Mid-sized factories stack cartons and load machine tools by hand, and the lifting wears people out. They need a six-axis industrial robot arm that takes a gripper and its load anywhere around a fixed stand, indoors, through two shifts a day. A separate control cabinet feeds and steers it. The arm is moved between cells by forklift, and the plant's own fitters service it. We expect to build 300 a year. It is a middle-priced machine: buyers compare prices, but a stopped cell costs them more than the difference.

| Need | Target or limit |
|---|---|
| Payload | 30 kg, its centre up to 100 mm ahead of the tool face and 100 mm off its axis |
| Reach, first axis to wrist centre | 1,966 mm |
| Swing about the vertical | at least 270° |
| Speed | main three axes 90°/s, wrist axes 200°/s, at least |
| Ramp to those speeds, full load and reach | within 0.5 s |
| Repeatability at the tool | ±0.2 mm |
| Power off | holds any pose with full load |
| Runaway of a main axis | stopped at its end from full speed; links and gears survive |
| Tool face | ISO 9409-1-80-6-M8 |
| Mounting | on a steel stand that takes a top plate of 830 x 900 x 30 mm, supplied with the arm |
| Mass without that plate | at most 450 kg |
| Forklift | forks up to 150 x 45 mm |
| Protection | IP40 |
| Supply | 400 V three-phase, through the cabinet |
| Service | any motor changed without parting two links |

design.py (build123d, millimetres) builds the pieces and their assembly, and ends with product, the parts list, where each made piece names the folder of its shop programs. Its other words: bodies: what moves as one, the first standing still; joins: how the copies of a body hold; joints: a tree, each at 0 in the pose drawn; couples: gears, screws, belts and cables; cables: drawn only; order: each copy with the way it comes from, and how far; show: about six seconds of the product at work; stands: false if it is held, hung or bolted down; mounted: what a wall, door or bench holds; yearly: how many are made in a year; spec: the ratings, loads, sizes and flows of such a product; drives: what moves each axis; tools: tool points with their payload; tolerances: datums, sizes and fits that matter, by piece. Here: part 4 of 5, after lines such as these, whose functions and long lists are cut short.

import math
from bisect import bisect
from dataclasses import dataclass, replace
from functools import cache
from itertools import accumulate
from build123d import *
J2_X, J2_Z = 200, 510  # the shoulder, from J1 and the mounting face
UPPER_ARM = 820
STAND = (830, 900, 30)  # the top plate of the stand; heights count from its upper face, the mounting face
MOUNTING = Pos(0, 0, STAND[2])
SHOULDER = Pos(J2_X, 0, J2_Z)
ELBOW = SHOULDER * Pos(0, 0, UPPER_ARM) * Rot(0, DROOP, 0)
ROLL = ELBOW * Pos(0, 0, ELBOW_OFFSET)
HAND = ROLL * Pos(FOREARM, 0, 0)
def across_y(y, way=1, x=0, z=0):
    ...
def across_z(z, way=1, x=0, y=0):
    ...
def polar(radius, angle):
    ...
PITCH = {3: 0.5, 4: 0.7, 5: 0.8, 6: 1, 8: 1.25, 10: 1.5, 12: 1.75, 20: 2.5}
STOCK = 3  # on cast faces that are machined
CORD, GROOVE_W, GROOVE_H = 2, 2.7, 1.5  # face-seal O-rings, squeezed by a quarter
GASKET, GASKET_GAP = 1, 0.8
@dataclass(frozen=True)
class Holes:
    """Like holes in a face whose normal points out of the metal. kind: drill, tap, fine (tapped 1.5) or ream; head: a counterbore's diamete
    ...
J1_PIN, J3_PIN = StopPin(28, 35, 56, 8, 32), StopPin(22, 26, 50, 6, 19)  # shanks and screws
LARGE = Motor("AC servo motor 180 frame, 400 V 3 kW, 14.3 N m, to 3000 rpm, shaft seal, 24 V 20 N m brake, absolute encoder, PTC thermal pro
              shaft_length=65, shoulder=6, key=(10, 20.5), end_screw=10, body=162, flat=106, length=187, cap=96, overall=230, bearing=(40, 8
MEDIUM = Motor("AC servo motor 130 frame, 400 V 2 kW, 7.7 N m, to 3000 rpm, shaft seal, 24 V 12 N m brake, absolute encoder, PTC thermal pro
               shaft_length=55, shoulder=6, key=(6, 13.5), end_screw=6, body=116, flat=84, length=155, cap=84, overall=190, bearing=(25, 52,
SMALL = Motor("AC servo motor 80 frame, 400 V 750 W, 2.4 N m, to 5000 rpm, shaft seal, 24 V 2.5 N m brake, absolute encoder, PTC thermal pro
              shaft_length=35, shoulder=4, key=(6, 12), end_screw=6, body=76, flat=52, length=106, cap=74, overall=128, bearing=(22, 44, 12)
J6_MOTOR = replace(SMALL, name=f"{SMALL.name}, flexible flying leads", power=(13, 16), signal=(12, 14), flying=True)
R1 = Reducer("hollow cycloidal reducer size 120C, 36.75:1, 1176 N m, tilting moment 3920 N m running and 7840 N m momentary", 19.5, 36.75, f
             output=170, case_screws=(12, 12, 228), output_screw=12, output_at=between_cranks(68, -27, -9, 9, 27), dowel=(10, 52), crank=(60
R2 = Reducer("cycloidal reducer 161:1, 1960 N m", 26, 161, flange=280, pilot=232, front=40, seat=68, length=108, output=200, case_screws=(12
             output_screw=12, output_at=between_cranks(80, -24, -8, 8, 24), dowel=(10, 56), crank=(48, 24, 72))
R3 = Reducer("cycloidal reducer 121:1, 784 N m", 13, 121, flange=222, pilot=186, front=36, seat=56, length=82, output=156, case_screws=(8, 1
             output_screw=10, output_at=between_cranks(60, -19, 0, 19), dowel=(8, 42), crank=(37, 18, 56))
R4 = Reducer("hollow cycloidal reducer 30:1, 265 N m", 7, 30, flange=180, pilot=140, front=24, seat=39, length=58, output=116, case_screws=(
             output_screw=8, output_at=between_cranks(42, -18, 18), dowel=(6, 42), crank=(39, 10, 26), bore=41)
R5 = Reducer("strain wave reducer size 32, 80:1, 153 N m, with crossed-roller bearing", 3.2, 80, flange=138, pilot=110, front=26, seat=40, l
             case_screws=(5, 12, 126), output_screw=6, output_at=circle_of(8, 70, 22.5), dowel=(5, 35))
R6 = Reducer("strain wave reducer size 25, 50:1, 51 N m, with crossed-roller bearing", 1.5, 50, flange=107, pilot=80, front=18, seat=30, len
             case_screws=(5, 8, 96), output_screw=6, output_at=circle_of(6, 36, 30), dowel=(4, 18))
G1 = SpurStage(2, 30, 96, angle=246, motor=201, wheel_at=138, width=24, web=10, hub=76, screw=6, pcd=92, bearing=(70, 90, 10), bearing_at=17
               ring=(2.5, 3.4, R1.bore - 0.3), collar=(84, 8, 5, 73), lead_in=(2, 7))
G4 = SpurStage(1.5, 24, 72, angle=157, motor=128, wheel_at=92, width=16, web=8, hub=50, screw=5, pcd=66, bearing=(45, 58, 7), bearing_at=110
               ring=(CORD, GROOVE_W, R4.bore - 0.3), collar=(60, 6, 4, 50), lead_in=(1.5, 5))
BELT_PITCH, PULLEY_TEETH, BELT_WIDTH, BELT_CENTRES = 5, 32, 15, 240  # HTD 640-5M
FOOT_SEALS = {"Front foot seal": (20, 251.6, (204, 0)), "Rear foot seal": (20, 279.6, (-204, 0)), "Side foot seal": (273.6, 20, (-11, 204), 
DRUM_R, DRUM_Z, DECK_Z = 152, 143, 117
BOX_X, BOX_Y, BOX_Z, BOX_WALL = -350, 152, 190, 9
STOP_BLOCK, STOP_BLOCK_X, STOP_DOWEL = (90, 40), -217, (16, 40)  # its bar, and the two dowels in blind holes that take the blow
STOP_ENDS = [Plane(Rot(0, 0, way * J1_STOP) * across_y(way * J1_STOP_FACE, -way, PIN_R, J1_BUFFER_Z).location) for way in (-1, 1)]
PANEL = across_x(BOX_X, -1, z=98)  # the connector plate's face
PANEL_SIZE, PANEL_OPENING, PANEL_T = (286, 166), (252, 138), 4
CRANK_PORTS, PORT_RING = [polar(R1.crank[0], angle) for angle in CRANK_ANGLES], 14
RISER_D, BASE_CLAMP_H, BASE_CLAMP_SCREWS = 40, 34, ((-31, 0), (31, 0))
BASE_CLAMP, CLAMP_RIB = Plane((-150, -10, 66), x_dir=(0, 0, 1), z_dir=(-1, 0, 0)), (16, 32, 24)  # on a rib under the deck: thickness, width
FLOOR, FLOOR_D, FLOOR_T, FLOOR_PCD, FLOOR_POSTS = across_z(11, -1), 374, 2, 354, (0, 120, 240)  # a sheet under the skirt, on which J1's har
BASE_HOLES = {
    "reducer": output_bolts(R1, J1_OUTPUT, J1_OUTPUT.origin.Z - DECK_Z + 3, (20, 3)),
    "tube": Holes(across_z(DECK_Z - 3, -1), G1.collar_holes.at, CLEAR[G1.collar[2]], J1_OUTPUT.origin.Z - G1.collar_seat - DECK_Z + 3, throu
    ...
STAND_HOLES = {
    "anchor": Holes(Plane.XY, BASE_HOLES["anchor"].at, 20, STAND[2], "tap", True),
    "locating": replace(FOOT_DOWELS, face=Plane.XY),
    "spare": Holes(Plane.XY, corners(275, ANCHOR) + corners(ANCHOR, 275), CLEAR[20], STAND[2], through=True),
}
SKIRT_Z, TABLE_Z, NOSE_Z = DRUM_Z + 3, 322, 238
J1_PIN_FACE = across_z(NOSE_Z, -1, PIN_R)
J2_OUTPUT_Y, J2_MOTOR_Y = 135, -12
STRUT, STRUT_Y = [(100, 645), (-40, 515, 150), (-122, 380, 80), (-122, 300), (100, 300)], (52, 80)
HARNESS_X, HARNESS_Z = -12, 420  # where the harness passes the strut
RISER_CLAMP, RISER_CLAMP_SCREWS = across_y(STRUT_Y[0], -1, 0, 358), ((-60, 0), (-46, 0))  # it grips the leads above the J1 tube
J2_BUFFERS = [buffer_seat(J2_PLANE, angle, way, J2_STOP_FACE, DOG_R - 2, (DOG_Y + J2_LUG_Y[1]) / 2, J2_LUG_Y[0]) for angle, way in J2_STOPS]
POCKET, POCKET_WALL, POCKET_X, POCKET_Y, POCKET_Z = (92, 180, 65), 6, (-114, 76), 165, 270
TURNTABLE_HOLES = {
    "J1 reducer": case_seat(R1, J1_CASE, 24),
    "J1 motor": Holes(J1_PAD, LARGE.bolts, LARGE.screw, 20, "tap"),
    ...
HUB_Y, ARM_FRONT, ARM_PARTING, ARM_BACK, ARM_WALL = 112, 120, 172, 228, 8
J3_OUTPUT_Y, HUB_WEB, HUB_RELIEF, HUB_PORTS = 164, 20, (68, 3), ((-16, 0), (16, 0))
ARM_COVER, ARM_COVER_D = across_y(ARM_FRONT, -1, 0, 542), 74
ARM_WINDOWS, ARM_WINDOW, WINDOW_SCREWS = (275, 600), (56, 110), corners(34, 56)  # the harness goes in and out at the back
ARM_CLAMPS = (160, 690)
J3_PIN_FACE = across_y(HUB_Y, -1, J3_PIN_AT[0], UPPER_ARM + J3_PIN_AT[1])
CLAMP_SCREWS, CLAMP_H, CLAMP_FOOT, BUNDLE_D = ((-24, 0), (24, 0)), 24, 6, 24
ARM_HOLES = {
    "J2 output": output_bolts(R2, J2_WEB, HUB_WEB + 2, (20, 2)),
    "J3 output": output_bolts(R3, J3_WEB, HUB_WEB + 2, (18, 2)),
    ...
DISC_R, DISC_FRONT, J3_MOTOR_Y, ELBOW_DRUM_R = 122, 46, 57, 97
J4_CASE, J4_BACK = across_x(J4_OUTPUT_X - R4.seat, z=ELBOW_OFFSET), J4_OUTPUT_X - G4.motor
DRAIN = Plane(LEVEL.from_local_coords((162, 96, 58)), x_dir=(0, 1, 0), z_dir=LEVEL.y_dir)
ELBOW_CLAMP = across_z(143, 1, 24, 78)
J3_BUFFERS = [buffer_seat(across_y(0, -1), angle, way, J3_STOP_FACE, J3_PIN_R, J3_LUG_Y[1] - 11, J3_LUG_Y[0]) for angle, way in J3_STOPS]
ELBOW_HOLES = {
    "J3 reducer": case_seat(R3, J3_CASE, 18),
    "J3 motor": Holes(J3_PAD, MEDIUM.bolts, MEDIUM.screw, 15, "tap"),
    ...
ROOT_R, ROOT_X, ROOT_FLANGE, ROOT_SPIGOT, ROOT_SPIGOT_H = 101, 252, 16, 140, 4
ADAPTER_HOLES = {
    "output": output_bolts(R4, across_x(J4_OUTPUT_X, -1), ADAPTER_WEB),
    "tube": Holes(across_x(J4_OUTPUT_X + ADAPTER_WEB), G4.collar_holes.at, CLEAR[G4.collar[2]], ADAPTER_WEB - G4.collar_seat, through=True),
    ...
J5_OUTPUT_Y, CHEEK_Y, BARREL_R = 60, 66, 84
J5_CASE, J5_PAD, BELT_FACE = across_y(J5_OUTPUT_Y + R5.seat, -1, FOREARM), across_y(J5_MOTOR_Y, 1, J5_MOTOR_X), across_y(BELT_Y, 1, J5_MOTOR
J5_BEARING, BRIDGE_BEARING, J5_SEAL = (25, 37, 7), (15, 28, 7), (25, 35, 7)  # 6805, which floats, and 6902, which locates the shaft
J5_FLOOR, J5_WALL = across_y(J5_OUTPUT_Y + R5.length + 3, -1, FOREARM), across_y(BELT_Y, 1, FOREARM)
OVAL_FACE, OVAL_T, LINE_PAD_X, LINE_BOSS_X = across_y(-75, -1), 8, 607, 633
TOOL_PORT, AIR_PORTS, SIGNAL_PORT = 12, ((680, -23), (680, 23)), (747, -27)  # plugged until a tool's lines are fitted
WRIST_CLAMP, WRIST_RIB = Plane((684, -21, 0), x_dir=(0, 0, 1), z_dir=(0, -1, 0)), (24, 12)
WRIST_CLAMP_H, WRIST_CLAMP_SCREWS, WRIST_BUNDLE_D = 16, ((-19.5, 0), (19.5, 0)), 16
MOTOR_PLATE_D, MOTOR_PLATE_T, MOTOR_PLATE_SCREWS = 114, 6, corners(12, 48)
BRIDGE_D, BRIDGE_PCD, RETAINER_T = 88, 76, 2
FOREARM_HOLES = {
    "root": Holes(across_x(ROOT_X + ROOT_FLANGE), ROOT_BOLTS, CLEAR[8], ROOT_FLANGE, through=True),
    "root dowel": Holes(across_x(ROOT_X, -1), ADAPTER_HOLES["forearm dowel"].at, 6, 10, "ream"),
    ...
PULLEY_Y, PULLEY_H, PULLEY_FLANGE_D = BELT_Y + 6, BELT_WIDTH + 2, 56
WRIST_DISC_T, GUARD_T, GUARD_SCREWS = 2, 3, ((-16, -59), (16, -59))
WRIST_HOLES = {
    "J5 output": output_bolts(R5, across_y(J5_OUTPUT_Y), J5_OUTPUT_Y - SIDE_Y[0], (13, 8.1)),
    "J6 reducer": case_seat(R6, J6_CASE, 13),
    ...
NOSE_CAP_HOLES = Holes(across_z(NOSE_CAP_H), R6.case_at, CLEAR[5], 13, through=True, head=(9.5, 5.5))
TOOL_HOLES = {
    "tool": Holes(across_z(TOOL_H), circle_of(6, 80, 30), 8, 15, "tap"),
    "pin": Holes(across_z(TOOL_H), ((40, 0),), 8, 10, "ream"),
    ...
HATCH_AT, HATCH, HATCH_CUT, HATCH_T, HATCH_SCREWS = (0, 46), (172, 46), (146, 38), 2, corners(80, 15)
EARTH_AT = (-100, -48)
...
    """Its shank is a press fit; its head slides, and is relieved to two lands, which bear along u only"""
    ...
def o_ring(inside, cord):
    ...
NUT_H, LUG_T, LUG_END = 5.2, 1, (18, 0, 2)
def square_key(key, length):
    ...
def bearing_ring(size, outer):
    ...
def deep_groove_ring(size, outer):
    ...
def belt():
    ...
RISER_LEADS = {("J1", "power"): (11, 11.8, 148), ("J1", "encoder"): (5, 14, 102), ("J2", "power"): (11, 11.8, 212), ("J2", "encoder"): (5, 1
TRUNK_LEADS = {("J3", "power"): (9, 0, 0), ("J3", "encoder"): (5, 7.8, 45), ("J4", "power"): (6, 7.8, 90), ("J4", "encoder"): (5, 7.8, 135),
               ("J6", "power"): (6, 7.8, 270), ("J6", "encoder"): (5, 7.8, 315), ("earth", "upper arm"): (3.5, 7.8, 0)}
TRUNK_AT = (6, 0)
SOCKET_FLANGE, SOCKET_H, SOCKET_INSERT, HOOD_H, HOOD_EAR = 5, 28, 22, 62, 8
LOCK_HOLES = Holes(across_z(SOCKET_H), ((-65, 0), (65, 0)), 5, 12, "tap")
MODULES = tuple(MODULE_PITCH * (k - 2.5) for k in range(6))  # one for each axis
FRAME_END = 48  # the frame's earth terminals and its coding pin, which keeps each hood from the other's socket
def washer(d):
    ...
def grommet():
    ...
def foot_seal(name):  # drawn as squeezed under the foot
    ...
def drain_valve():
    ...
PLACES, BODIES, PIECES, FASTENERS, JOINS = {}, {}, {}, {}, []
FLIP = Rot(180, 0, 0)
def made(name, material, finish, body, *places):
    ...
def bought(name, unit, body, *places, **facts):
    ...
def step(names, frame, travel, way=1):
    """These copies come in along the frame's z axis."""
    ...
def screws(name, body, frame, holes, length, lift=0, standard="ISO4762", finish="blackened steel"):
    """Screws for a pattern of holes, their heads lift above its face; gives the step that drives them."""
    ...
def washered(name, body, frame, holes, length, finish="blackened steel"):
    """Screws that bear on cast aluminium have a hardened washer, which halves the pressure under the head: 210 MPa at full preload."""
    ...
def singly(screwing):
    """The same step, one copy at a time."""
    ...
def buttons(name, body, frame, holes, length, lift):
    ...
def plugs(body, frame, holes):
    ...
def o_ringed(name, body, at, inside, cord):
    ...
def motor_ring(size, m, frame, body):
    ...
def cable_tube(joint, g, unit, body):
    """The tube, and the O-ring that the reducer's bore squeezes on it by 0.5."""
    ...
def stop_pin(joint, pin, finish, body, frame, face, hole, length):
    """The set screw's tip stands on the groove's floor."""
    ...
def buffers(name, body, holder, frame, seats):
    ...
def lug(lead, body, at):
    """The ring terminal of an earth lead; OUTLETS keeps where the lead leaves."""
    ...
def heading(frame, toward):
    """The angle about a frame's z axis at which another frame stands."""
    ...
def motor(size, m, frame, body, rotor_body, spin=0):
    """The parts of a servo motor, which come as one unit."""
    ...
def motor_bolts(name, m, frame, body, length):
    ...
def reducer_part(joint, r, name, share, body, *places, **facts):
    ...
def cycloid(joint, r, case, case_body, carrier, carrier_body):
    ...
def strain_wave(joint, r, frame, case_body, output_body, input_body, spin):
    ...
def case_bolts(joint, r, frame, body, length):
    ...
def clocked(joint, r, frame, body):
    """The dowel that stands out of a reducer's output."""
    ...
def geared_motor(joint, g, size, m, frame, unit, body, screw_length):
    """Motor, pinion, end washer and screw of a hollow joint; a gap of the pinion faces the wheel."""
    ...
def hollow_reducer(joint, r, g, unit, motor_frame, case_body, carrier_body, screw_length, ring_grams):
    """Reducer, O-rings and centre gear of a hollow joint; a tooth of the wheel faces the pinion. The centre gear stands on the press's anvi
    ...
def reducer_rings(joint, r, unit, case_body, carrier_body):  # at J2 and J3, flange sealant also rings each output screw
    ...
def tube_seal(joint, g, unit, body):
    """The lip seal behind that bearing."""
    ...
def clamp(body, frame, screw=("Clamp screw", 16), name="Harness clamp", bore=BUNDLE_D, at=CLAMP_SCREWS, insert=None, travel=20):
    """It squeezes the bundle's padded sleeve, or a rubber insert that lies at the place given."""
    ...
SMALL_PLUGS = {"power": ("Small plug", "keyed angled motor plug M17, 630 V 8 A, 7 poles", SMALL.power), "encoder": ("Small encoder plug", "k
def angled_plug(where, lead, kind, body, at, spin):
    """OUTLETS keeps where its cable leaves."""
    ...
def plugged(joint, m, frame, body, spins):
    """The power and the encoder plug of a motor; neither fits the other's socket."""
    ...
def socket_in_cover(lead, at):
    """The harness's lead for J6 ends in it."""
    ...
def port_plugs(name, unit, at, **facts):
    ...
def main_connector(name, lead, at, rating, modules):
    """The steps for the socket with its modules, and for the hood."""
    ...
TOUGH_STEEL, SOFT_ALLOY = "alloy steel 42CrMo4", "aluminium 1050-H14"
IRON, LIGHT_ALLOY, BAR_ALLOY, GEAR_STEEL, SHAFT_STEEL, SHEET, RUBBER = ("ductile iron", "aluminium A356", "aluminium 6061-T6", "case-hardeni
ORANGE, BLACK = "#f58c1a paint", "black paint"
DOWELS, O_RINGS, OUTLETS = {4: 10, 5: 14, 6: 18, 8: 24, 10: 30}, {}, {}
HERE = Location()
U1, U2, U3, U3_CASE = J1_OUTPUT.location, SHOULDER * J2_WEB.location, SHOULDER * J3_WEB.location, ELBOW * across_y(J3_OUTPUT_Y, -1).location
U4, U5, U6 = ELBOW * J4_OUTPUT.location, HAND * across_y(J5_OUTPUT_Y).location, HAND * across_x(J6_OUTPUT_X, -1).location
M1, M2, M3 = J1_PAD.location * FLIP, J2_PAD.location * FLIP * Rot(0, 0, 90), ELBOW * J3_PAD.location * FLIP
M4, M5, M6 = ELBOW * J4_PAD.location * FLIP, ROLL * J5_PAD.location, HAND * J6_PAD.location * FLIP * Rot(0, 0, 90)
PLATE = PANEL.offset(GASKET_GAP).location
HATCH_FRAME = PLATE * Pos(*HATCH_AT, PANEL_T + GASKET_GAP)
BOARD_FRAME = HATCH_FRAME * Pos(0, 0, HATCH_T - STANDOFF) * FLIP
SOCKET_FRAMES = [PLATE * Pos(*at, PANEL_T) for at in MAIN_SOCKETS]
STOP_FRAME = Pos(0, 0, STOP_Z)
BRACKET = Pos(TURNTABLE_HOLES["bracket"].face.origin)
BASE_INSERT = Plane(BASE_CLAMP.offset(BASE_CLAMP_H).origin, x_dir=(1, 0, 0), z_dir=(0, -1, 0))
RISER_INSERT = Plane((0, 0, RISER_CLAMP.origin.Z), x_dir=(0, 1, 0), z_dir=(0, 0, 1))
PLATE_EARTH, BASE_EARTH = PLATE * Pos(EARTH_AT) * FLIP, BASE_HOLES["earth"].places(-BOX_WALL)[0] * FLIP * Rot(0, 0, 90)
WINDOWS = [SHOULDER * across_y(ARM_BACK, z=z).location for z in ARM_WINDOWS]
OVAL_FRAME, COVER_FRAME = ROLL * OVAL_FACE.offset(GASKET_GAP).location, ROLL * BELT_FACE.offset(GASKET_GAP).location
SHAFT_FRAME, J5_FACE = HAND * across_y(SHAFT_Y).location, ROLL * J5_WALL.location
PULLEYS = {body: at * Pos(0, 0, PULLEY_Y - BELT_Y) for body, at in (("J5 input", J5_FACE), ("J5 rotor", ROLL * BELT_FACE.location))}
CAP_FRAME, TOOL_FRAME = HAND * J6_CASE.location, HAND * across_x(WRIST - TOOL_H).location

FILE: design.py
BASE_AND_J1 = [
    {"put": made("Base", IRON, ORANGE, "base", HERE)},
    step(bought("Grommet", "push-in rubber bushing 54 x 48", "base", Pos(0, 0, DECK_Z - STOCK), finish="black rubber", material="rubber NBR", grams=9), HERE, 20, -1),
    cable_tube("J1", G1, U1, "base"),
    step(["@J1 tube"], HERE, 70),
    screws("J1 tube screw", "base", HERE, BASE_HOLES["tube"], 20),
    *(step(o_ringed("Port O ring", "base", U1 * Pos(*at, CORD / 2 - GROOVE_H), PORT_RING, CORD), HERE, 10) for at in CRANK_PORTS),
    {"group": "J1 unit", "steps": hollow_reducer("J1", R1, G1, U1, M1, "turntable", "base", 18, (90, 45))},
    {"group": "carousel", "steps": [{"put": made("Turntable", IRON, ORANGE, "turntable", HERE)}, tube_seal("J1", G1, U1, "turntable"), step(["@J1 unit"], HERE, 190, -1),
                                    case_bolts("J1", R1, U1, "turntable", 45)]},
    step(["@carousel"], HERE, 230),
    screws("J1 output screw", "base", HERE, BASE_HOLES["reducer"], 40),
    plugs("turntable", HERE, TURNTABLE_HOLES["J1 grease"]),
    plugs("base", HERE, BASE_HOLES["grease"]),
    *clamp("turntable", RISER_CLAMP.location, name="Riser clamp", bore=RISER_D, at=RISER_CLAMP_SCREWS, insert=RISER_INSERT.location),
    *clamp("base", BASE_CLAMP.location, name="Base clamp", bore=RISER_D, at=BASE_CLAMP_SCREWS, insert=BASE_INSERT.location),
    step(made("Base floor", SHEET, "zinc steel", "base", FLOOR.location), HERE, 20, -1),
    buttons("Floor screw", "base", HERE, BASE_HOLES["floor"], 12, FLOOR_T),
    {"group": "J1 motor", "steps": geared_motor("J1", G1, "Large", LARGE, M1, U1, "turntable", 30)},
    step(["@J1 motor"], HERE, 420),
    *motor_bolts("Large motor screw", LARGE, M1, "turntable", 35),
    *stop_pin("J1", J1_PIN, "blackened steel", "turntable", HERE, J1_PIN_FACE, TURNTABLE_HOLES["pin"], 16),
    *buffers("Large buffer", "turntable", "Turntable-1", HERE, J2_BUFFERS),
    step(bought("Stop dowel", "hardened dowel pin ISO 8734 {} x {}".format(*STOP_DOWEL), "base", *BASE_HOLES["stop dowel"].places(-STOP_DOWEL[1] / 2), finish="steel", material="steel", grams=62), HERE, 25),
    {"put": made("Stop block", SHEET, ORANGE, "base", STOP_FRAME), "path": [[0, 0, 25], [-200, 0, 0]]},
    screws("Stop block screw", "base", STOP_FRAME, STOP_BLOCK_HOLES["screw"], 45),
    *buffers("Large buffer", "base", "Stop block-1", STOP_FRAME, STOP_ENDS),
]
ON_THE_STAND = [
    {"put": made("Stand plate", SHEET, "#b9bab6 paint", "base", HERE)},
    step(bought("Dowel 8", f"ISO2338 8x{DOWELS[8]}", "base", *STAND_HOLES["locating"].places(-DOWELS[8] / 2)), HERE, 20),
    *(step(bought(name, "self-adhesive sponge rubber strip 20 x 6", "base", *(Pos(*at) for at in places), finish="black rubber", material="rubber NBR", grams=5), HERE, 20)
      for name, (_, _, *places) in FOOT_SEALS.items()),
    {"group": "base", "steps": BASE_AND_J1},
    step(["@base"], HERE, 30),
    step(bought("Anchor washer", "ISO7089 M20", "base", *BASE_HOLES["anchor"].places(-BASE_HOLES["anchor"].head[1])), HERE, 90),
    screws("Anchor bolt", "base", HERE, BASE_HOLES["anchor"], 60, 3, "ISO4017") | {"travel": 140},
]


def solid_joint(joint, r, size, m, case, carrier, frame, bodies, lengths):
    """J2 or J3: the reducer goes into its seat, the motor into the input gear from the other side."""
    (case_body, carrier_body), rotor, spin = bodies, f"{joint} rotor", heading(case, frame * Pos(100, 0))
    return [{"group": f"{joint} unit", "steps": [{"put": cycloid(joint, r, case, case_body, carrier, carrier_body) + reducer_part(joint, r, "input", 0.03, rotor, case * Rot(0, 0, spin))},
                                                 *reducer_rings(joint, r, case, case_body, carrier_body), clocked(joint, r, carrier, carrier_body)]},
            step([f"@{joint} unit"], case, 150, -1), case_bolts(joint, r, case, case_body, lengths[0]),
            {"group": f"{joint} motor", "steps": [{"put": motor(size, m, frame, case_body, rotor)}, motor_ring(size, m, frame, case_body)]},
            step([f"@{joint} motor"], frame, 200, -1), *motor_bolts(f"{size} motor screw", m, frame, case_body, lengths[1]),
            screws(f"{joint} input screw", rotor, case, replace(m.end_hole, face=across_z(planet_zone(r)[0], -1)), lengths[2])]


J2_AND_UPPER_ARM = [
    *solid_joint("J2", R2, "Large", LARGE, U2, U2, M2, ("turntable", "upper arm"), (45, 35, 90)),
    plugs("turntable", HERE, TURNTABLE_HOLES["J2 grease"]),
    step(made("Upper arm", IRON, ORANGE, "upper arm", SHOULDER), U2, 60, -1),
    screws("J2 output screw", "upper arm", SHOULDER, ARM_HOLES["J2 output"], 40),
    plugs("upper arm", SHOULDER, ARM_HOLES["J2 grease"]),
    plugs("upper arm", SHOULDER, ARM_HOLES["J3 grease"]),
    *stop_pin("J3", J3_PIN, "#f0b429 paint", "upper arm", SHOULDER, J3_PIN_FACE, ARM_HOLES["pin"], 8),
    step(made("Arm cover", SHEET, "dark grey paint", "upper arm", SHOULDER * ARM_COVER.location), U2, 10),
    buttons("Cover screw", "upper arm", SHOULDER, ARM_HOLES["cover"], 8, ARM_COVER_T),
]
ELBOW_AND_J4 = [
    {"group": "elbow", "steps": [
        {"put": made("Elbow housing", LIGHT_ALLOY, ORANGE, "elbow", ELBOW)},
        *solid_joint("J3", R3, "Medium", MEDIUM, U3_CASE, U3, M3, ("elbow", "upper arm"), (35, 25, 50)),
        tube_seal("J4", G4, U4, "elbow"),
        {"group": "J4 unit", "steps": hollow_reducer("J4", R4, G4, U4, M4, "elbow", "forearm", 16, (28, 12))},
        step(["@J4 unit"], U4, 130, -1),
        case_bolts("J4", R4, U4, "elbow", 30),
        {"group": "J4 motor", "steps": geared_motor("J4", G4, "Small", SMALL, M4, U4, "elbow", 20)},
        step(["@J4 motor"], U4, 200),
        *motor_bolts("Small motor screw", SMALL, M4, "elbow", 16),
        plugs("elbow", ELBOW, ELBOW_HOLES["J4 grease"]),
        plugs("elbow", ELBOW, ELBOW_HOLES["J3 grease"]),
        screws("Line clip screw", "elbow", ELBOW, ELBOW_HOLES["line clip"], 8),
        *buffers("Small buffer", "elbow", "Elbow housing-1", ELBOW, J3_BUFFERS),
        step(bought("Drain valve", "grease relief valve M10", "elbow", ELBOW * DRAIN.location, finish="blackened steel", material="steel", grams=35,
                    threads=[{"male": True, "d": 10, "pitch": PITCH[10], "from": [0, 0, 0], "to": [0, 0, -10]}]), ELBOW * DRAIN.location, 20)]},
    step(["@elbow"], U3, 140),
    screws("J3 output screw", "upper arm", SHOULDER, ARM_HOLES["J3 output"], 35),
    {"group": "adapter", "steps": [{"put": made("Forearm adapter", LIGHT_ALLOY, ORANGE, "forearm", ROLL)}, cable_tube("J4", G4, U4, "forearm"), step(["@J4 tube"], U4, 50),
                                   screws("J4 tube screw", "forearm", ROLL, ADAPTER_HOLES["tube"], 10)]},
    step(["@adapter"], U4, 160, -1),
    *washered("J4 output screw", "forearm", ROLL, ADAPTER_HOLES["output"], 25),
    step(bought("Dowel 6", f"ISO2338 6x{DOWELS[6]}", "forearm", ROLL * ADAPTER_HOLES["forearm dowel"].places(-DOWELS[6] / 2)[0]), U4, 20, -1),
    step(made("Forearm", LIGHT_ALLOY, ORANGE, "forearm", ROLL), U4, 30, -1),
    *(one for both in washered("Root screw", "forearm", ROLL, FOREARM_HOLES["root"], 35, ORANGE) for one in singly(both)),
]
J5_BEARING_AT, BRIDGE_BEARING_AT = HAND * across_y(J5_FLOOR.origin.Y).location, HAND * across_y(BRIDGE_BEARING_Y).location
BRIDGE_PINS = [ROLL * at for at in FOREARM_HOLES["bridge dowels"].places(-DOWELS[5] / 2)]
J6_SHAFT_FRAME = U6 * Rot(0, 0, J6_SPIN := heading(U6, M6 * Pos(100, 0))) * Pos(0, 0, J6_SHAFT_AT)


def shaft_bearing(name, number, at):
    return step(bought(f"{name} outer ring", f"BEARING {number}", "forearm", at) + bought(f"{name} inner ring", f"BEARING {number}", "J5 input", at), U5, 55)


def shaft_key(key, middle, body, frame):
    at = frame * key_seat(key, middle).location
    return step(bought(f"Key {key[0]}", f"parallel key DIN 6885 A {key[0]} x {key[0]} x {KEY_L}", body, at, finish="steel", material="steel", grams=3), at, 8)


J5_DRIVE = [
    {"group": "J5 shaft", "steps": [{"put": made("J5 input shaft", SHAFT_STEEL, "steel", "J5 input", SHAFT_FRAME)}, shaft_bearing("J5 bearing", 6805, J5_BEARING_AT),
                                    *(shaft_key(key, middle, "J5 input", SHAFT_FRAME) for key, middle, _ in SHAFT_KEYS)]},
    {"group": "J5 unit", "steps": [
        {"put": strain_wave("J5", R5, U5, "forearm", "wrist", "J5 input", 0)}, *reducer_rings("J5", R5, U5, "forearm", "wrist"), clocked("J5", R5, U5, "wrist"), step(["@J5 shaft"], U5, 30),
        screws("J5 input screw", "J5 input", U5, replace(SHAFT_HOLES[0], face=across_z(R5.length - WAVE_HUB, -1)), 12) | {"travel": 45}]},
    step(["@J5 unit"], U5, 230, -1),
    case_bolts("J5", R5, U5, "forearm", 25),
    step(bought("J5 lip seal", "shaft seal {} x {} x {}".format(*J5_SEAL), "forearm", J5_FACE * FLIP, finish="brown rubber", material="rubber FKM", grams=6), U5, 45),
    screws("Wrist plug", "forearm", ROLL, FOREARM_HOLES["J5 grease"], 8, -0.3, "ISO4026", ORANGE),
    step(bought("Dowel 5", f"ISO2338 5x{DOWELS[5]}", "forearm", BRIDGE_PINS[0]), U5, 15),
    step(bought("Diamond pin", f"hardened diamond locating pin 5 x {DOWELS[5]}", "forearm", BRIDGE_PINS[1], finish="steel", material="steel", grams=2), U5, 15),
    {"group": "J5 motor", "steps": [{"put": motor("Small", SMALL, M5, "forearm", "J5 rotor")}, step(made("Motor plate", SHEET, "zinc steel", "forearm", M5), U5, 45),
                                    *motor_bolts("Motor plate screw", SMALL, M5, "forearm", 14), *plugged("J5", SMALL, M5, "forearm", (-135, -110))]},
    step(["@J5 motor"], U5, 160),
    screws("Motor plate screw", "forearm", ROLL, FOREARM_HOLES["motor plate"], 14, MOTOR_PLATE_T),
    step(made("Pulley spacer", SHAFT_STEEL, "blackened steel", "J5 rotor", M5 * Pos(0, 0, SMALL.shoulder)), U5, 40),
    step(made("Pulley flange", SHEET, "zinc steel", "J5 rotor", PULLEYS["J5 rotor"] * Pos(0, 0, -PULLEY_FLANGE_T)), U5, 25),
    *(step(made("Pulley", BAR_ALLOY, "aluminium", body, at), U5, 35) for body, at in PULLEYS.items()),
    step(bought("Belt", f"toothed belt HTD 640-5M-{BELT_WIDTH}", "forearm", PULLEYS["J5 rotor"] * Pos(0, 0, (PULLEY_H - BELT_WIDTH) / 2), finish="black rubber", material="rubber", grams=36), U5, 30),
    step(made("Pulley washer", TOUGH_STEEL, "blackened steel", "J5 rotor", PULLEYS["J5 rotor"] * Pos(0, 0, PULLEY_H)), U5, 10),
    screws("Pulley screw", "J5 rotor", PULLEYS["J5 rotor"], replace(SMALL.end_hole, face=across_z(PULLEY_H)), 20, WASHER_T["pulley"]),
    step(made("Pulley collar", SHAFT_STEEL, "blackened steel", "J5 input", PULLEYS["J5 input"] * Pos(0, 0, PULLEY_H)), U5, 15),
    step(made("Bearing bridge", BAR_ALLOY, "aluminium", "forearm", J5_FACE), U5, 40),
    shaft_bearing("Bridge bearing", 6902, BRIDGE_BEARING_AT),
    step(made("J5 shaft washer", TOUGH_STEEL, "blackened steel", "J5 input", J5_FACE * Pos(0, 0, BRIDGE_H)), U5, 10),
    screws("J5 shaft screw", "J5 input", J5_FACE, replace(SMALL.end_hole, face=across_z(BRIDGE_H)), 16, WASHER_T["J5"]),
    step(made("Bearing retainer", SHEET, "zinc steel", "forearm", J5_FACE * Pos(0, 0, BRIDGE_H)), U5, 15),
    screws("Bridge screw", "forearm", J5_FACE, BRIDGE_HOLES["screws"], 45, RETAINER_T),
    step(made("Belt gasket", RUBBER, "black rubber", "forearm", ROLL * BELT_FACE.location), U5, 50),
    step(made("Belt cover", LIGHT_ALLOY, ORANGE, "forearm", COVER_FRAME), U5, 50),
    buttons("Belt cover screw", "forearm", COVER_FRAME, BELT_COVER_HOLES, 12, 0),
]
DISC_FRAME = HAND * WRIST_HOLES["disc"].face.location

WRIST_AND_J6 = [
    step(made("Wrist housing", LIGHT_ALLOY, ORANGE, "wrist", HAND), U5, 150, -1),
    *washered("J5 output screw", "wrist", HAND, WRIST_HOLES["J5 output"], 20),
    step(made("Wrist disc", SHEET, BLACK, "wrist", DISC_FRAME), DISC_FRAME, 120),
    buttons("Cover screw", "wrist", HAND, replace(WRIST_HOLES["disc"], at=WRIST_HOLES["disc"].at[2:]), 8, WRIST_DISC_T),
    {"group": "J6 shaft", "steps": [{"put": made("J6 input shaft", SHAFT_STEEL, "blackened steel", "J6 rotor", J6_SHAFT_FRAME)}, shaft_key(J6_STUB_KEY, STUB_L / 2, "J6 rotor", J6_SHAFT_FRAME)]},
    {"group": "J6 unit", "steps": [{"put": strain_wave("J6", R6, U6, "wrist", "flange", "J6 rotor", J6_SPIN)}, *reducer_rings("J6", R6, U6, "wrist", "flange"), clocked("J6", R6, U6, "flange"),
                                   step(["@J6 shaft"], U6, 25)]},
    step(["@J6 unit"], U6, 80, -1),
    step(made("Nose cap", BAR_ALLOY, ORANGE, "wrist", CAP_FRAME), CAP_FRAME, 50),
    screws("J6 case screw", "wrist", CAP_FRAME, NOSE_CAP_HOLES, 30),
    {"group": "J6 motor", "steps": [{"put": motor("J6", J6_MOTOR, M6, "wrist", "J6 rotor")}, motor_ring("Small", SMALL, M6, "wrist")]},
    {"put": ["@J6 motor"], "path": [list(M6.z_axis.direction * -(SMALL.shaft_length + 0.5)), [0, -150, 0]]},
    *motor_bolts("Small motor screw", SMALL, M6, "wrist", 16),
    screws("J6 input screw", "J6 rotor", U6, replace(SMALL.end_hole, face=across_z(R6.length - WAVE_HUB, -1)), 45) | {"travel": 90},
    step(made("Tool flange", SHAFT_STEEL, "blackened steel", "flange", TOOL_FRAME), TOOL_FRAME, 20),
    screws("J6 output screw", "flange", TOOL_FRAME, TOOL_HOLES["output"], 16),
    plugs("flange", TOOL_FRAME, TOOL_HOLES["key"]),
    *(buttons("Short screw", "flange", TOOL_FRAME, TOOL_HOLES[f"mark {k}"], 6, 0) for k in (0, 1)),
    step(made("Motor guard", SHEET, BLACK, "wrist", HAND), DISC_FRAME, 120),
    buttons("Guard screw", "wrist", HAND, replace(WRIST_HOLES["disc"], at=GUARD_SCREWS), 12, WRIST_DISC_T + GUARD_T),
    buttons("Short screw", "wrist", HAND, GUARD_CLIPS, 6, 0),
    *(screws("Wrist plug", "wrist", HAND, WRIST_HOLES[f"J6 grease {k}"], 8, -0.3, "ISO4026", ORANGE) for k in (0, 1)),
]
CLAMPS = {"turntable": BRACKET * Pos(0, BRACKET_CLAMP, BRACKET_SHELF), "low": SHOULDER * across_y(ARM_BACK, z=ARM_CLAMPS[0]).location,
          "high": SHOULDER * across_y(ARM_BACK, z=ARM_CLAMPS[1]).location, "elbow": ELBOW * ELBOW_CLAMP.location, "forearm": ROLL * WRIST_CLAMP.location}
SHELF_SCREW, INTO_THE_BOX = ("Shelf screw", 12), [[0, 0, -30], [-80, 0, 0]]
COVER_SOCKETS = {lead: OVAL_FRAME * OVAL_HOLES[lead].places()[0] for lead in SOCKET_THREADS}
OUTLETS |= {("J6", lead): ("wrist", M6 * face) for lead, face in zip(SOCKET_THREADS, J6_MOTOR.sockets)}
SOCKETS, HOODS = zip(main_connector("Main", "power", SOCKET_FRAMES[0], "500 V 40 A", "three of 3 poles 40 A + 4 poles 10 A, three of 6 poles 16 A"),
                     main_connector("Feedback", "encoder", SOCKET_FRAMES[1], "50 V 5 A", "12 poles each"))
FITTING_OUT = [
    {"put": made("Harness bracket", SHEET, BLACK, "turntable", BRACKET), "from": [0, 1, 0], "travel": 30},
    screws("Bracket screw", "turntable", HERE, TURNTABLE_HOLES["bracket"], 16, BRACKET_T),
    step(made("Window gasket", RUBBER, "black rubber", "upper arm", *WINDOWS), WINDOWS[0], 10),
    step(made("Window cover", SHEET, BLACK, "upper arm", *(at * Pos(0, 0, GASKET_GAP) for at in WINDOWS)), WINDOWS[0], 10),
    buttons("Cover screw", "upper arm", SHOULDER, ARM_HOLES["windows"], 8, GASKET_GAP + ARM_COVER_T),
    step(lug("upper arm", "upper arm", SHOULDER * ARM_HOLES["earth"].places()[0] * Rot(0, 0, 180)), WINDOWS[0], 10),
    buttons("Arm earth screw", "upper arm", SHOULDER, ARM_HOLES["earth"], 8, LUG_T),
    *clamp("turntable", CLAMPS["turntable"], SHELF_SCREW), *clamp("upper arm", CLAMPS["low"]), *clamp("upper arm", CLAMPS["high"]), *clamp("elbow", CLAMPS["elbow"]),
    *plugged("J1", LARGE, M1, "turntable", (0, -60)), *plugged("J2", LARGE, M2, "turntable", (-90, -90)), *plugged("J3", MEDIUM, M3, "elbow", (90, 90)),
    *plugged("J4", SMALL, M4, "elbow", (-35, 90)),
    *clamp("forearm", CLAMPS["forearm"], name="Wrist clamp", bore=WRIST_BUNDLE_D, at=WRIST_CLAMP_SCREWS, travel=60),
    step(made("Oval gasket", RUBBER, "black rubber", "forearm", ROLL * OVAL_FACE.location), OVAL_FRAME, 10),
    {"group": "oval cover", "steps": [{"put": made("Oval cover", BAR_ALLOY, BLACK, "forearm", OVAL_FRAME)}, *(socket_in_cover(lead, at) for lead, at in COVER_SOCKETS.items()),
                                      port_plugs("Air port plug", "hexagon screw plug", AIR_PORTS, finish="zinc steel", material="steel", grams=19),
                                      port_plugs("Signal port plug", "blanking plug", [SIGNAL_PORT], finish="black plastic", material="PA6", grams=2)]},
    step(["@oval cover"], OVAL_FRAME, 60),
    buttons("Oval cover screw", "forearm", OVAL_FRAME, OVAL_HOLES["screws"], 16, 0),
    *(angled_plug("loop", lead, SMALL_PLUGS, "forearm", at * COVER_SOCKET_FACE, 35) for lead, at in COVER_SOCKETS.items()),
    buttons("Earth screw", "base", HERE, BASE_HOLES["earth"], 16, 0),
    {"put": lug("base", "base", BASE_EARTH), "path": INTO_THE_BOX},
    {"put": bought("Nut", "ISO4032 M6", "base", BASE_EARTH * Pos(0, 0, LUG_T)), "path": INTO_THE_BOX},
    step(made("Plate gasket", RUBBER, "black rubber", "base", PANEL.location), PLATE, 10),
    {"group": "connector plate", "steps": [
        {"put": made("Connector plate", SHEET, ORANGE, "base", PLATE)},
        step(lug("floor", "base", PLATE * Pos(*EARTH_AT, PANEL_T) * Rot(0, 0, 180)), PLATE, 10),
        buttons("Plate earth screw", "base", PLATE, PANEL_HOLES["earth"], 20, LUG_T),
        step(bought("Nut", "ISO4032 M6", "base", PLATE_EARTH), PLATE, 15, -1),
        step(lug("plate", "base", PLATE_EARTH * Pos(0, 0, NUT_H)), PLATE, 15, -1),
        step(bought("Nut", "ISO4032 M6", "base", PLATE_EARTH * Pos(0, 0, NUT_H + LUG_T)), PLATE, 15, -1),
        *SOCKETS,
        screws("Socket screw", "base", PLATE, PANEL_HOLES["sockets"], 10, SOCKET_FLANGE)]},
    step(["@connector plate"], PLATE, 40),
    buttons("Plate screw", "base", HERE, BASE_HOLES["panel"], 16, GASKET_GAP + PANEL_T),
    *HOODS,
    *(screws("Hood screw", "base", at, LOCK_HOLES, 16, HOOD_EAR, finish="stainless steel") for at in SOCKET_FRAMES),
    step(made("Hatch gasket", RUBBER, "black rubber", "base", HATCH_FRAME * Pos(0, 0, -GASKET_GAP)), PLATE, 10),
    {"group": "batteries", "steps": [
        {"put": made("Battery hatch", SHEET, BLACK, "base", HATCH_FRAME)},
        step(bought("Standoff", f"STANDOFF M3x{STANDOFF}", "base", *(HATCH_FRAME * at * FLIP for at in HATCH_HOLES.places())), PLATE, 12),
        step(made("Battery board", "FR4", "green", "base", BOARD_FRAME), BOARD_FRAME, 10),
        buttons("Board screw", "base", BOARD_FRAME, Holes(across_z(BOARD_T), BOARD_SCREWS, 3, 0, "tap"), 6, 0)]},
    step(["@batteries"], PLATE, 35),
    buttons("Cover screw", "base", PLATE, PANEL_HOLES["hatch"], 8, GASKET_GAP + HATCH_T),
    # two pockets in line take each fork
    *(s for side, way in (("near", -1), ("far", 1)) for s in (
        {"put": made("Fork pocket", "structural steel S355", BLACK, "turntable", *(Pos(x, way * (POCKET_Y + POCKET[1] / 2), POCKET_Z) * Rot(0, 0, 90 + 90 * way) for x in POCKET_X)), "from": [0, way, 0], "travel": 80},
        screws("Pocket screw", "turntable", HERE, TURNTABLE_HOLES[side], 20, POCKET_WALL, finish="zinc steel"))),
]


def copies(name, shape):
    return [at * shape for at in PLACES[name]]


def fasteners(name):
    return copies(name, screw(*FASTENERS[name]))


# ---------------------------------------------------------------- harness: runs are lists of corners (body, point)
def run(body, frame, *points):
    return [(body, (MOUNTING * frame * Pos(p)).position) for p in points]


def bends(path, radius):
    """A run as places (body, point, direction). Each corner is rounded as widely as the straights beside it allow, up to the radius."""
    points = [p for _, p in path]
    legs = [b - a for a, b in zip(points, points[1:])]
    turns = [0, *(math.tan(math.radians(a.get_angle(b)) / 2) for a, b in zip(legs, legs[1:])), 0]
    room = [0.98 * leg.length / max(a + b, 0.01) for leg, a, b in zip(legs, turns, turns[1:])]
    through = [(path[0][0], points[0], legs[0])]
    for k, (body, corner) in enumerate(path[1:-1]):
        reach = min(radius, room[k], room[k + 1]) * turns[k + 1]
        ends = [(body, corner - legs[k].normalized() * reach, legs[k]), (body, corner + legs[k + 1].normalized() * reach, legs[k + 1])]
        through += [(body, corner, legs[k] + legs[k + 1])] if reach < 2 else ends[(ends[0][1] - through[-1][1]).length < 4:]
    through = through[:-1] if (through[-1][1] - points[-1]).length < 4 else through
    return [(body, p, way.normalized()) for body, p, way in (*through, (path[-1][0], points[-1], legs[-1]))]


def beside(places, radius, angle):
    """The way of a lead that keeps its place in a bundle which starts along +x."""
    side, before, out = Vector(0, *polar(radius, angle)), Vector(1, 0, 0), []
    for body, point, way in places:
        side, before = side - (before + way) * (side.dot(way) / (1 + before.dot(way))), way
        out.append((body, point + side, way))
    return out


def onward(places, straight, path, radius):
    """These places, and after a straight the rest of the way."""
    body, point, way = places[-1]
    return [*places, *bends([(body, point), (body, point + way * straight), *path], radius)[1:]]


def cable(d, places, finish="black rubber"):
    return {"d": d, "finish": finish, "through": [[body, [round(v, 1) for v in p], [round(v, 3) for v in way]] for body, p, way in places]}


def loose(d, path, finish="black rubber"):
    return cable(d, bends(path, 8 * d), finish)


def harness_lead(d, start, shared, straight, rest, finish="black rubber"):
    """From its module through the base's service loop into the bundle, and out of that to its plug."""
    body, point, way = shared[0]
    return cable(d, [*bends([*start, (body, point - way * 4 * d), (body, point)], 8 * d)[:-1], *onward(shared, straight, rest, 8 * d)], finish)


def into(joint, lead, straight):
    body, outlet = OUTLETS[joint, lead]
    return run(body, outlet, (0, 0, straight), (0, 0, 0))


def pin(socket, u, v, straight=22):
    return run("base", SOCKET_FRAMES[socket], (u, v, -SOCKET_INSERT), (u, v, -SOCKET_INSERT - straight))


def module(joint, lead):
    """Each axis has a module of its own in each socket. The loops let the connector plate come 100 out of the base."""
    k = int(joint[1]) - 1
    return pin(0, MODULES[k], 0, 45) if lead == "power" else [*pin(1, MODULES[k], -5), *run("base", HERE, (-308, -30, 138 + 5 * k), (-262, -30, 138 + 5 * k))]


def battery_lead(outlet, u):
    """One axis's backup pair, from the board to its feedback module. The loop lets the hatch come 100 out."""
    return loose(3, [*run("base", BOARD_FRAME, (*outlet, BOARD_T + 8), (*outlet, 80)), *pin(1, u, 9, 60)[::-1]], "red plastic")


def floor_cable(d, start, straight, finish="black rubber"):
    """From the connector plate down to the floor, on its way to the cabinet."""
    _, y, z = start[-1][1] - MOUNTING.position
    return loose(d, [*start, *run("base", HERE, (BOX_X - straight, y, z), (BOX_X - 190, y, d / 2 - STAND[2]), (BOX_X - 270, y, d / 2 - STAND[2]))], finish)


# Between the base clamp and the riser clamp the leads lie loose and greased in one turn of a coil, then rise through the tube:
# J1's 150 degrees each way are shared by 1,260 of length, 119 degrees a metre against the 180 that torsion cable bears.
COIL_R, COIL_SLEEVE, (LOOP_X, LOOP_Y, LOOP_Z) = 138, 38, BASE_INSERT.origin
COIL_Z = FLOOR.origin.Z + COIL_SLEEVE / 2 + 1
COIL = [(u, v, COIL_Z) for u, v in ((-45, -COIL_R), (COIL_R, -COIL_R), (COIL_R, COIL_R), (-105, COIL_R), (-105, 19), (0, 0))]
TO_CLAMP = bends(run("base", HERE, (LOOP_X - 56, LOOP_Y + 70, LOOP_Z), (LOOP_X, LOOP_Y + 70, LOOP_Z), (LOOP_X, LOOP_Y - 12, LOOP_Z)), 56)
RISER = onward(TO_CLAMP, 32, [*run("base", HERE, *COIL, (0, 0, DECK_Z + 10)), *run("turntable", HERE, (0, 0, TABLE_Z + 16), (0, 0, RISER_CLAMP.origin.Z + 12))], COIL_R)
ARM_RUN, ARM_INSIDE = ARM_BACK + CLAMP_H, 182
TO_STRUT = onward(beside(RISER, *TRUNK_AT), HARNESS_Z - RISER_CLAMP.origin.Z - 12, run("turntable", HERE, (HARNESS_X, STRUT_Y[0] + 8, HARNESS_Z)), 48)
# Between their clamps the shoulder's loop is 570 long and the elbow's 550: they bend on more than 3.5 diameters through the whole range of J2 and J3
SHOULDER_LOOP = onward(TO_STRUT, 60, [*run("turntable", HERE, (HARNESS_X, 180, HARNESS_Z), (HARNESS_X, 395, HARNESS_Z), (J2_X - 40, 405, J2_Z - 70)),
                                      *run("upper arm", SHOULDER, (0, ARM_RUN + 30, 30), (0, ARM_RUN, 100), (0, ARM_RUN, ARM_CLAMPS[0] + 14))], 90)
TRUNK = onward(SHOULDER_LOOP, ARM_WINDOWS[0] - ARM_CLAMPS[0] - 45,
               [*run("upper arm", SHOULDER, (0, ARM_INSIDE, ARM_WINDOWS[0] + 65), (0, ARM_INSIDE, ARM_WINDOWS[1] - 65), (0, ARM_RUN, ARM_WINDOWS[1] + 31), (0, ARM_RUN, UPPER_ARM - 70), (0, ARM_RUN + 100, UPPER_ARM + 10)),
                *run("elbow", CLAMPS["elbow"], (0, 270, CLAMP_H), (0, -13, CLAMP_H))], 90)
J3_ARC = run("elbow", ELBOW, (40, -55, 142), (92, -90, 114))
WRIST_RUN_Y = WRIST_CLAMP.origin.Y - WRIST_CLAMP_H
# In the forearm the wrist's leads lie slack and greased in a helix, which adds to the length that twists with J4
HELIX_R, HELIX_START, HELIX_STEP, HELIX_END_X = 52, 240, 30, 648
HELIX_STATIONS = ((285, 36), *((x, HELIX_R) for x in (324, *range(350, 560, 12))), (575, 51), (596, 50))  # x and radius
HELIX = [Vector(ROOT_X, 0, 0), *(Vector(x, *polar(r, HELIX_START + k * HELIX_STEP)) for k, (x, r) in enumerate(HELIX_STATIONS)), Vector(HELIX_END_X, WRIST_RUN_Y, 0)]


def through_j4(y=0, z=0):
    """The wrist's leads twist over the length from the elbow's clamp to the forearm's."""
    middle = [("forearm", point, (after - before).normalized()) for before, point, after in zip(HELIX, HELIX[1:], HELIX[2:])]
    helix = [point for _, point, _ in beside(middle, math.hypot(y, z), math.degrees(math.atan2(z, y)))]
    return [*run("elbow", ROLL, (ELBOW_CLAMP.origin.X - y, y, z), (J4_BACK - 10, y, z)),
            *run("forearm", ROLL, HELIX[0] + (0, y, z), *helix, HELIX[-1] + (0, y, z), (WRIST_CLAMP.origin.X + 12, WRIST_RUN_Y + y, z))]


def wrist_loop(d, lead, *loop):
    """One of the J6 motor's own leads, long enough for the whole of J5's range. Its plug is at the oval cover."""
    return loose(d, [*into("loop", lead, 22)[::-1], *run("forearm", ROLL, *loop), *into("J6", lead, 30)])


# joint and lead: the straight after the bundle's last clamp, and the rest of the way
LEADS = {
    ("J1", "power"): (40, [*run("turntable", HERE, (-112, 20, 405)), *into("J1", "power", 60)]),
    ("J1", "encoder"): (55, [*run("turntable", HERE, (-90, 25, 435)), *into("J1", "encoder", 50)]),
    ("J2", "power"): (70, [*run("turntable", HERE, (72, -48, 400), (92, -125, 356)), *into("J2", "power", 45)]),
    ("J2", "encoder"): (82, [*run("turntable", HERE, (78, -48, 414), (100, -130, 372)), *into("J2", "encoder", 45)]),
    ("J3", "power"): (17, [*J3_ARC, *into("J3", "power", 30)]),
    ("J3", "encoder"): (17, [*run("elbow", ELBOW, (36, -60, 139), (87, -95, 111)), *into("J3", "encoder", 30)]),
    ("J4", "power"): (22, [*run("elbow", ROLL, (76, 53, 62)), *into("J4", "power", 23)]),
    ("J4", "encoder"): (17, [*run("elbow", ROLL, (-13, 32, -23)), *into("J4", "encoder", 18)]),
    # past the wrist clamp each lead has a service loop: J5's motor and the oval cover come 150 out with their leads on
    ("J5", "power"): (17, [*through_j4(3.2, -3.2), *run("forearm", ROLL, (716, WRIST_RUN_Y + 3.2, -3.2), (786, -32, -44), (786, 58, -46), (722, 58, -48), (722, -1, -48)), *into("J5", "power", 21)]),
    ("J5", "encoder"): (17, [*through_j4(-3.2, -3.2), *run("forearm", ROLL, (710, WRIST_RUN_Y - 3.2, -3.2), (778, -34, -50), (778, 50, -52), (712, 50, -54), (712, -9, -50)), *into("J5", "encoder", 18)]),
    ("J6", "power"): (17, [*through_j4(3.2, 3.2), *run("forearm", ROLL, (718, WRIST_RUN_Y + 3.2, 3.2), (718, -28, 47), (718, 60, 47), (762, 60, 30)), *into("cover", "power", 35)]),
    ("J6", "encoder"): (17, [*through_j4(-3.2, 3.2), *run("forearm", ROLL, (726, WRIST_RUN_Y - 3.2, 3.2), (728, -30, 45), (728, 68, 45), (778, 68, 26), (772, -15, 18)), *into("cover", "encoder", 16)]),
}
EARTH_D, *EARTH_PLACE = TRUNK_LEADS["earth", "upper arm"]
CABLES = [
    *(harness_lead(d, module(*lead), beside(shared, *place), *LEADS[lead]) for leads, shared in ((RISER_LEADS, RISER), (TRUNK_LEADS, TRUNK)) for lead, (d, *place) in leads.items() if lead in LEADS),
    wrist_loop(6, "power", (792, -186, 68), (808, -156, 102), (846, -70, 114), (884, 0, 102)),
    wrist_loop(5, "encoder", (788, -182, 60), (806, -156, 96), (844, -68, 108), (868, 0, 104)),
    # the padded sleeves, which are wrapped round the leads once they are laid, and the conduit round J3's leads
    cable(COIL_SLEEVE, RISER[len(TO_CLAMP) + 1:len(TO_CLAMP) + 7]),
    loose(COIL_SLEEVE, [*run("base", HERE, (0, 0, DECK_Z - 20)), *run("turntable", HERE, (0, 0, TABLE_Z + 20))]),
    cable(BUNDLE_D, TRUNK[len(TO_STRUT) - 1:]),
    loose(WRIST_BUNDLE_D, through_j4()[1:]),
    loose(21, [*run("elbow", ELBOW, (20, 10, 158)), *J3_ARC, *run("elbow", ELBOW, (108, -86, 84))], "black plastic"),
    # the encoders' backup
    *(battery_lead(outlet, u) for outlet, u in zip(BOARD_PLUGS, MODULES)),
    # the earth leads
    loose(EARTH_D, [*pin(0, -FRAME_END, -8, 40), *run("base", HERE, (-300, -62, 140)), *into("earth", "plate", 21)], "green plastic"),
    loose(EARTH_D, [*pin(0, -FRAME_END, 8, 55), *run("base", HERE, (-262, -110, 160), (-248, -20, 162), (-285, 15, 168)), *into("earth", "base", 35)], "green plastic"),
    harness_lead(EARTH_D, [*pin(0, FRAME_END, 0), *run("base", HERE, (-300, -70, 60), (-262, -50, 50))], beside(SHOULDER_LOOP, *EARTH_PLACE), 14, into("earth", "upper arm", 16), "green plastic"),
    # the floor cables to the cabinet
    *(floor_cable(d, run("base", at, (0, 0, SOCKET_H + HOOD_H + 8)), 146, finish) for at, d, finish in zip(SOCKET_FRAMES, (18, 13), ("black rubber", "#4f7f4a plastic"))),
    floor_cable(5, into("earth", "floor", 22)[::-1], 80),
]


if __name__ == "__main__":
    assembly = Compound(children=[
        *copies("Base", make_base()),  # Base
        *copies("Grommet", grommet()),  # Grommet
        *copies("J1 cable tube", make_j1_cable_tube()),  # J1 cable tube
        *copies("J1 tube O ring", o_ring(*O_RINGS["J1 tube O ring"])),  # J1 tube O ring
        *fasteners("J1 tube screw"),  # J1 tube screw
        *copies("Port O ring", o_ring(*O_RINGS["Port O ring"])),  # Port O ring
        *copies("J1 reducer case", cycloid_case(R1)),  # J1 reducer case
        *copies("J1 reducer bearing", main_bearing(R1)),  # J1 reducer bearing
        *copies("J1 reducer seal", reducer_seal(R1)),  # J1 reducer seal
        *copies("J1 reducer carrier", cycloid_carrier(R1, G1)),  # J1 reducer carrier
        *copies("J1 reducer disc", cycloid_disc(R1)),  # J1 reducer disc
        *copies("J1 reducer crank", cycloid_crank(R1)),  # J1 reducer crank
        *copies("J1 reducer input", input_sleeve(R1, G1)),  # J1 reducer input
        *copies("J1 reducer centre bearing", ball_bearing(G1.bearing)),  # J1 reducer centre bearing
        *copies("J1 case O ring", o_ring(*O_RINGS["J1 case O ring"])),  # J1 case O ring
        *copies("J1 output O ring", o_ring(*O_RINGS["J1 output O ring"])),  # J1 output O ring
        *copies("J1 wheel", make_j1_wheel()),  # J1 wheel
        *fasteners("J1 wheel screw"),  # J1 wheel screw
        *copies("Dowel 10", dowel(10, DOWELS[10])),  # Dowel 10
        *copies("Turntable", make_turntable()),  # Turntable
        *copies("J1 lip seal", lip_seal(*G1.seal)),  # J1 lip seal
        *copies("J1 bearing outer ring", deep_groove_ring(G1.bearing, outer=True)),  # J1 bearing outer ring
        *copies("J1 bearing inner ring", deep_groove_ring(G1.bearing, outer=False)),  # J1 bearing inner ring
        *fasteners("J1 case screw"),  # J1 case screw
        *fasteners("J1 output screw"),  # J1 output screw
        *fasteners("Grease plug"),  # Grease plug
        *copies("Large motor flange", motor_flange(LARGE)),  # Large motor flange
        *copies("Large motor frame", motor_frame(LARGE)),  # Large motor frame
        *copies("Large motor cap", motor_cap(LARGE)),  # Large motor cap
        *copies("Large motor stator", motor_stator(LARGE)),  # Large motor stator
        *copies("Large motor brake", motor_brake(LARGE)),  # Large motor brake
        *copies("Large motor encoder", motor_encoder(LARGE)),  # Large motor encoder
        *copies("Large motor bearing", ball_bearing(LARGE.bearing)),  # Large motor bearing
        *copies("Large motor rotor", motor_rotor(LARGE)),  # Large motor rotor
        *copies("Large motor O ring", o_ring(*O_RINGS["Large motor O ring"])),  # Large motor O ring
        *copies("J1 pinion", make_j1_pinion()),  # J1 pinion
        *copies("J1 pinion washer", make_j1_pinion_washer()),  # J1 pinion washer
        *fasteners("J1 pinion screw"),  # J1 pinion screw
        *fasteners("Large motor screw"),  # Large motor screw
        *copies("J1 stop pin", make_j1_stop_pin()),  # J1 stop pin
        *fasteners("J1 stop screw"),  # J1 stop screw
        *copies("Stop block", make_stop_block()),  # Stop block
        *fasteners("Stop block screw"),  # Stop block screw
        *copies("Stop dowel", dowel(*STOP_DOWEL)),  # Stop dowel
        *copies("Large buffer", make_large_buffer()),  # Large buffer
        *copies("Small buffer", make_small_buffer()),  # Small buffer
        *copies("Stand plate", make_stand_plate()),  # Stand plate
        *copies("Dowel 8", dowel(8, DOWELS[8])),  # Dowel 8
        *copies("Front foot seal", foot_seal("Front foot seal")),  # Front foot seal
        *copies("Rear foot seal", foot_seal("Rear foot seal")),  # Rear foot seal
        *copies("Side foot seal", foot_seal("Side foot seal")),  # Side foot seal
        *copies("Anchor washer", washer(20)),  # Anchor washer
        *fasteners("Anchor bolt"),  # Anchor bolt
        *copies("J2 reducer case", cycloid_case(R2)),  # J2 reducer case
        *copies("J2 reducer bearing", main_bearing(R2)),  # J2 reducer bearing
        *copies("J2 reducer seal", reducer_seal(R2)),  # J2 reducer seal
        *copies("J2 reducer carrier", cycloid_carrier(R2)),  # J2 reducer carrier
        *copies("J2 reducer disc", cycloid_disc(R2)),  # J2 reducer disc
        *copies("J2 reducer crank", cycloid_crank(R2)),  # J2 reducer crank
        *copies("J2 reducer input", input_gear(R2, LARGE, J2_OUTPUT_Y - J2_MOTOR_Y)),  # J2 reducer input
        *copies("J2 case O ring", o_ring(*O_RINGS["J2 case O ring"])),  # J2 case O ring
        *copies("J2 output O ring", o_ring(*O_RINGS["J2 output O ring"])),  # J2 output O ring
        *fasteners("J2 case screw"),  # J2 case screw
        *fasteners("J2 input screw"),  # J2 input screw
        *copies("Upper arm", make_upper_arm()),  # Upper arm
        *fasteners("J2 output screw"),  # J2 output screw
        *copies("J3 stop pin", make_j3_stop_pin()),  # J3 stop pin
        *fasteners("J3 stop screw"),  # J3 stop screw
        *copies("Arm cover", make_arm_cover()),  # Arm cover
        *fasteners("Cover screw"),  # Cover screw
        *copies("Elbow housing", make_elbow_housing()),  # Elbow housing
        *copies("J3 reducer case", cycloid_case(R3)),  # J3 reducer case
        *copies("J3 reducer bearing", main_bearing(R3)),  # J3 reducer bearing
        *copies("J3 reducer seal", reducer_seal(R3)),  # J3 reducer seal
        *copies("J3 reducer carrier", cycloid_carrier(R3)),  # J3 reducer carrier
        *copies("J3 reducer disc", cycloid_disc(R3)),  # J3 reducer disc
        *copies("J3 reducer crank", cycloid_crank(R3)),  # J3 reducer crank
        *copies("J3 reducer input", input_gear(R3, MEDIUM, J3_OUTPUT_Y - J3_MOTOR_Y)),  # J3 reducer input
        *copies("J3 case O ring", o_ring(*O_RINGS["J3 case O ring"])),  # J3 case O ring
        *copies("J3 output O ring", o_ring(*O_RINGS["J3 output O ring"])),  # J3 output O ring
        *fasteners("J3 case screw"),  # J3 case screw
        *copies("Medium motor flange", motor_flange(MEDIUM)),  # Medium motor flange
        *copies("Medium motor frame", motor_frame(MEDIUM)),  # Medium motor frame
        *copies("Medium motor cap", motor_cap(MEDIUM)),  # Medium motor cap
        *copies("Medium motor stator", motor_stator(MEDIUM)),  # Medium motor stator
        *copies("Medium motor brake", motor_brake(MEDIUM)),  # Medium motor brake
        *copies("Medium motor encoder", motor_encoder(MEDIUM)),  # Medium motor encoder
        *copies("Medium motor bearing", ball_bearing(MEDIUM.bearing)),  # Medium motor bearing
        *copies("Medium motor rotor", motor_rotor(MEDIUM)),  # Medium motor rotor
        *copies("Medium motor O ring", o_ring(*O_RINGS["Medium motor O ring"])),  # Medium motor O ring

        *fasteners("Medium motor screw"),  # Medium motor screw
        *fasteners("J3 input screw"),  # J3 input screw
        *copies("J4 lip seal", lip_seal(*G4.seal)),  # J4 lip seal
        *copies("J4 bearing outer ring", deep_groove_ring(G4.bearing, outer=True)),  # J4 bearing outer ring
        *copies("J4 bearing inner ring", deep_groove_ring(G4.bearing, outer=False)),  # J4 bearing inner ring
        *copies("J4 reducer case", cycloid_case(R4)),  # J4 reducer case
        *copies("J4 reducer bearing", main_bearing(R4)),  # J4 reducer bearing
        *copies("J4 reducer seal", reducer_seal(R4)),  # J4 reducer seal
        *copies("J4 reducer carrier", cycloid_carrier(R4, G4)),  # J4 reducer carrier
        *copies("J4 reducer disc", cycloid_disc(R4)),  # J4 reducer disc
        *copies("J4 reducer crank", cycloid_crank(R4)),  # J4 reducer crank
        *copies("J4 reducer input", input_sleeve(R4, G4)),  # J4 reducer input
        *copies("J4 reducer centre bearing", ball_bearing(G4.bearing)),  # J4 reducer centre bearing
        *copies("J4 case O ring", o_ring(*O_RINGS["J4 case O ring"])),  # J4 case O ring
        *copies("J4 output O ring", o_ring(*O_RINGS["J4 output O ring"])),  # J4 output O ring
        *copies("J4 wheel", make_j4_wheel()),  # J4 wheel
        *fasteners("J4 wheel screw"),  # J4 wheel screw
        *copies("Dowel 6", dowel(6, DOWELS[6])),  # Dowel 6
        *fasteners("J4 case screw"),  # J4 case screw
        *copies("Small motor flange", motor_flange(SMALL)),  # Small motor flange
        *copies("Small motor frame", motor_frame(SMALL)),  # Small motor frame
        *copies("Small motor cap", motor_cap(SMALL)),  # Small motor cap
        *copies("Small motor stator", motor_stator(SMALL)),  # Small motor stator
        *copies("Small motor brake", motor_brake(SMALL)),  # Small motor brake
        *copies("Small motor encoder", motor_encoder(SMALL)),  # Small motor encoder
        *copies("Small motor bearing", ball_bearing(SMALL.bearing)),  # Small motor bearing
        *copies("Small motor rotor", motor_rotor(SMALL)),  # Small motor rotor
        *copies("Small motor O ring", o_ring(*O_RINGS["Small motor O ring"])),  # Small motor O ring
        *copies("J4 pinion", make_j4_pinion()),  # J4 pinion
        *copies("J4 pinion washer", make_j4_pinion_washer()),  # J4 pinion washer
        *fasteners("J4 pinion screw"),  # J4 pinion screw
        *fasteners("Small motor screw"),  # Small motor screw
        *copies("Drain valve", drain_valve()),  # Drain valve
        *fasteners("Line clip screw"),  # Line clip screw
        *fasteners("J3 output screw"),  # J3 output screw
        *copies("J4 cable tube", make_j4_cable_tube()),  # J4 cable tube
        *copies("J4 tube O ring", o_ring(*O_RINGS["J4 tube O ring"])),  # J4 tube O ring
        *fasteners("J4 tube screw"),  # J4 tube screw
        *copies("Forearm adapter", make_forearm_adapter()),  # Forearm adapter
        *fasteners("J4 output screw"),  # J4 output screw
        *copies("Washer 8", washer(8)),  # Washer 8
        *copies("Forearm", make_forearm()),  # Forearm
        *fasteners("Root screw"),  # Root screw
        *copies("J5 reducer case", wave_case(R5)),  # J5 reducer case
        *copies("J5 reducer rollers", wave_rollers(R5)),  # J5 reducer rollers
        *copies("J5 reducer flexspline", wave_output(R5)),  # J5 reducer flexspline
        *copies("J5 reducer wave generator", wave_generator(R5, STUB_D, STUB_KEY, R5.length + 1, SHAFT_Y - J5_OUTPUT_Y - 1, SHAFT_HOLES[0].d)),  # J5 reducer wave generator
        *copies("J5 case O ring", o_ring(*O_RINGS["J5 case O ring"])),  # J5 case O ring
        *copies("J5 output O ring", o_ring(*O_RINGS["J5 output O ring"])),  # J5 output O ring
        *copies("Dowel 5", dowel(5, DOWELS[5])),  # Dowel 5
        *copies("Diamond pin", diamond_pin(5, DOWELS[5])),  # Diamond pin
        *fasteners("J5 case screw"),  # J5 case screw
        *copies("J5 input shaft", make_j5_input_shaft()),  # J5 input shaft
        *copies("J5 bearing outer ring", bearing_ring(J5_BEARING, outer=True)),  # J5 bearing outer ring
        *copies("J5 bearing inner ring", bearing_ring(J5_BEARING, outer=False)),  # J5 bearing inner ring
        *copies("J5 lip seal", lip_seal(*J5_SEAL)),  # J5 lip seal
        *copies("Key 5", square_key(*SHAFT_KEYS[0][::2])),  # Key 5
        *copies("Key 6", square_key(*SHAFT_KEYS[1][::2])),  # Key 6
        *copies("Bearing retainer", make_bearing_retainer()),  # Bearing retainer
        *fasteners("J5 input screw"),  # J5 input screw
        *copies("Motor plate", make_motor_plate()),  # Motor plate
        *fasteners("Motor plate screw"),  # Motor plate screw
        *copies("Pulley spacer", make_pulley_spacer()),  # Pulley spacer
        *copies("Pulley", make_pulley()),  # Pulley
        *copies("Belt", belt()),  # Belt
        *copies("Pulley washer", make_pulley_washer()),  # Pulley washer
        *fasteners("Pulley screw"),  # Pulley screw
        *copies("Pulley flange", make_pulley_flange()),  # Pulley flange
        *copies("Pulley collar", make_pulley_collar()),  # Pulley collar
        *copies("Bearing bridge", make_bearing_bridge()),  # Bearing bridge
        *copies("Bridge bearing outer ring", bearing_ring(BRIDGE_BEARING, outer=True)),  # Bridge bearing outer ring
        *copies("Bridge bearing inner ring", bearing_ring(BRIDGE_BEARING, outer=False)),  # Bridge bearing inner ring
        *copies("J5 shaft washer", make_j5_shaft_washer()),  # J5 shaft washer
        *fasteners("J5 shaft screw"),  # J5 shaft screw
        *fasteners("Bridge screw"),  # Bridge screw
        *copies("Belt gasket", make_belt_gasket()),  # Belt gasket
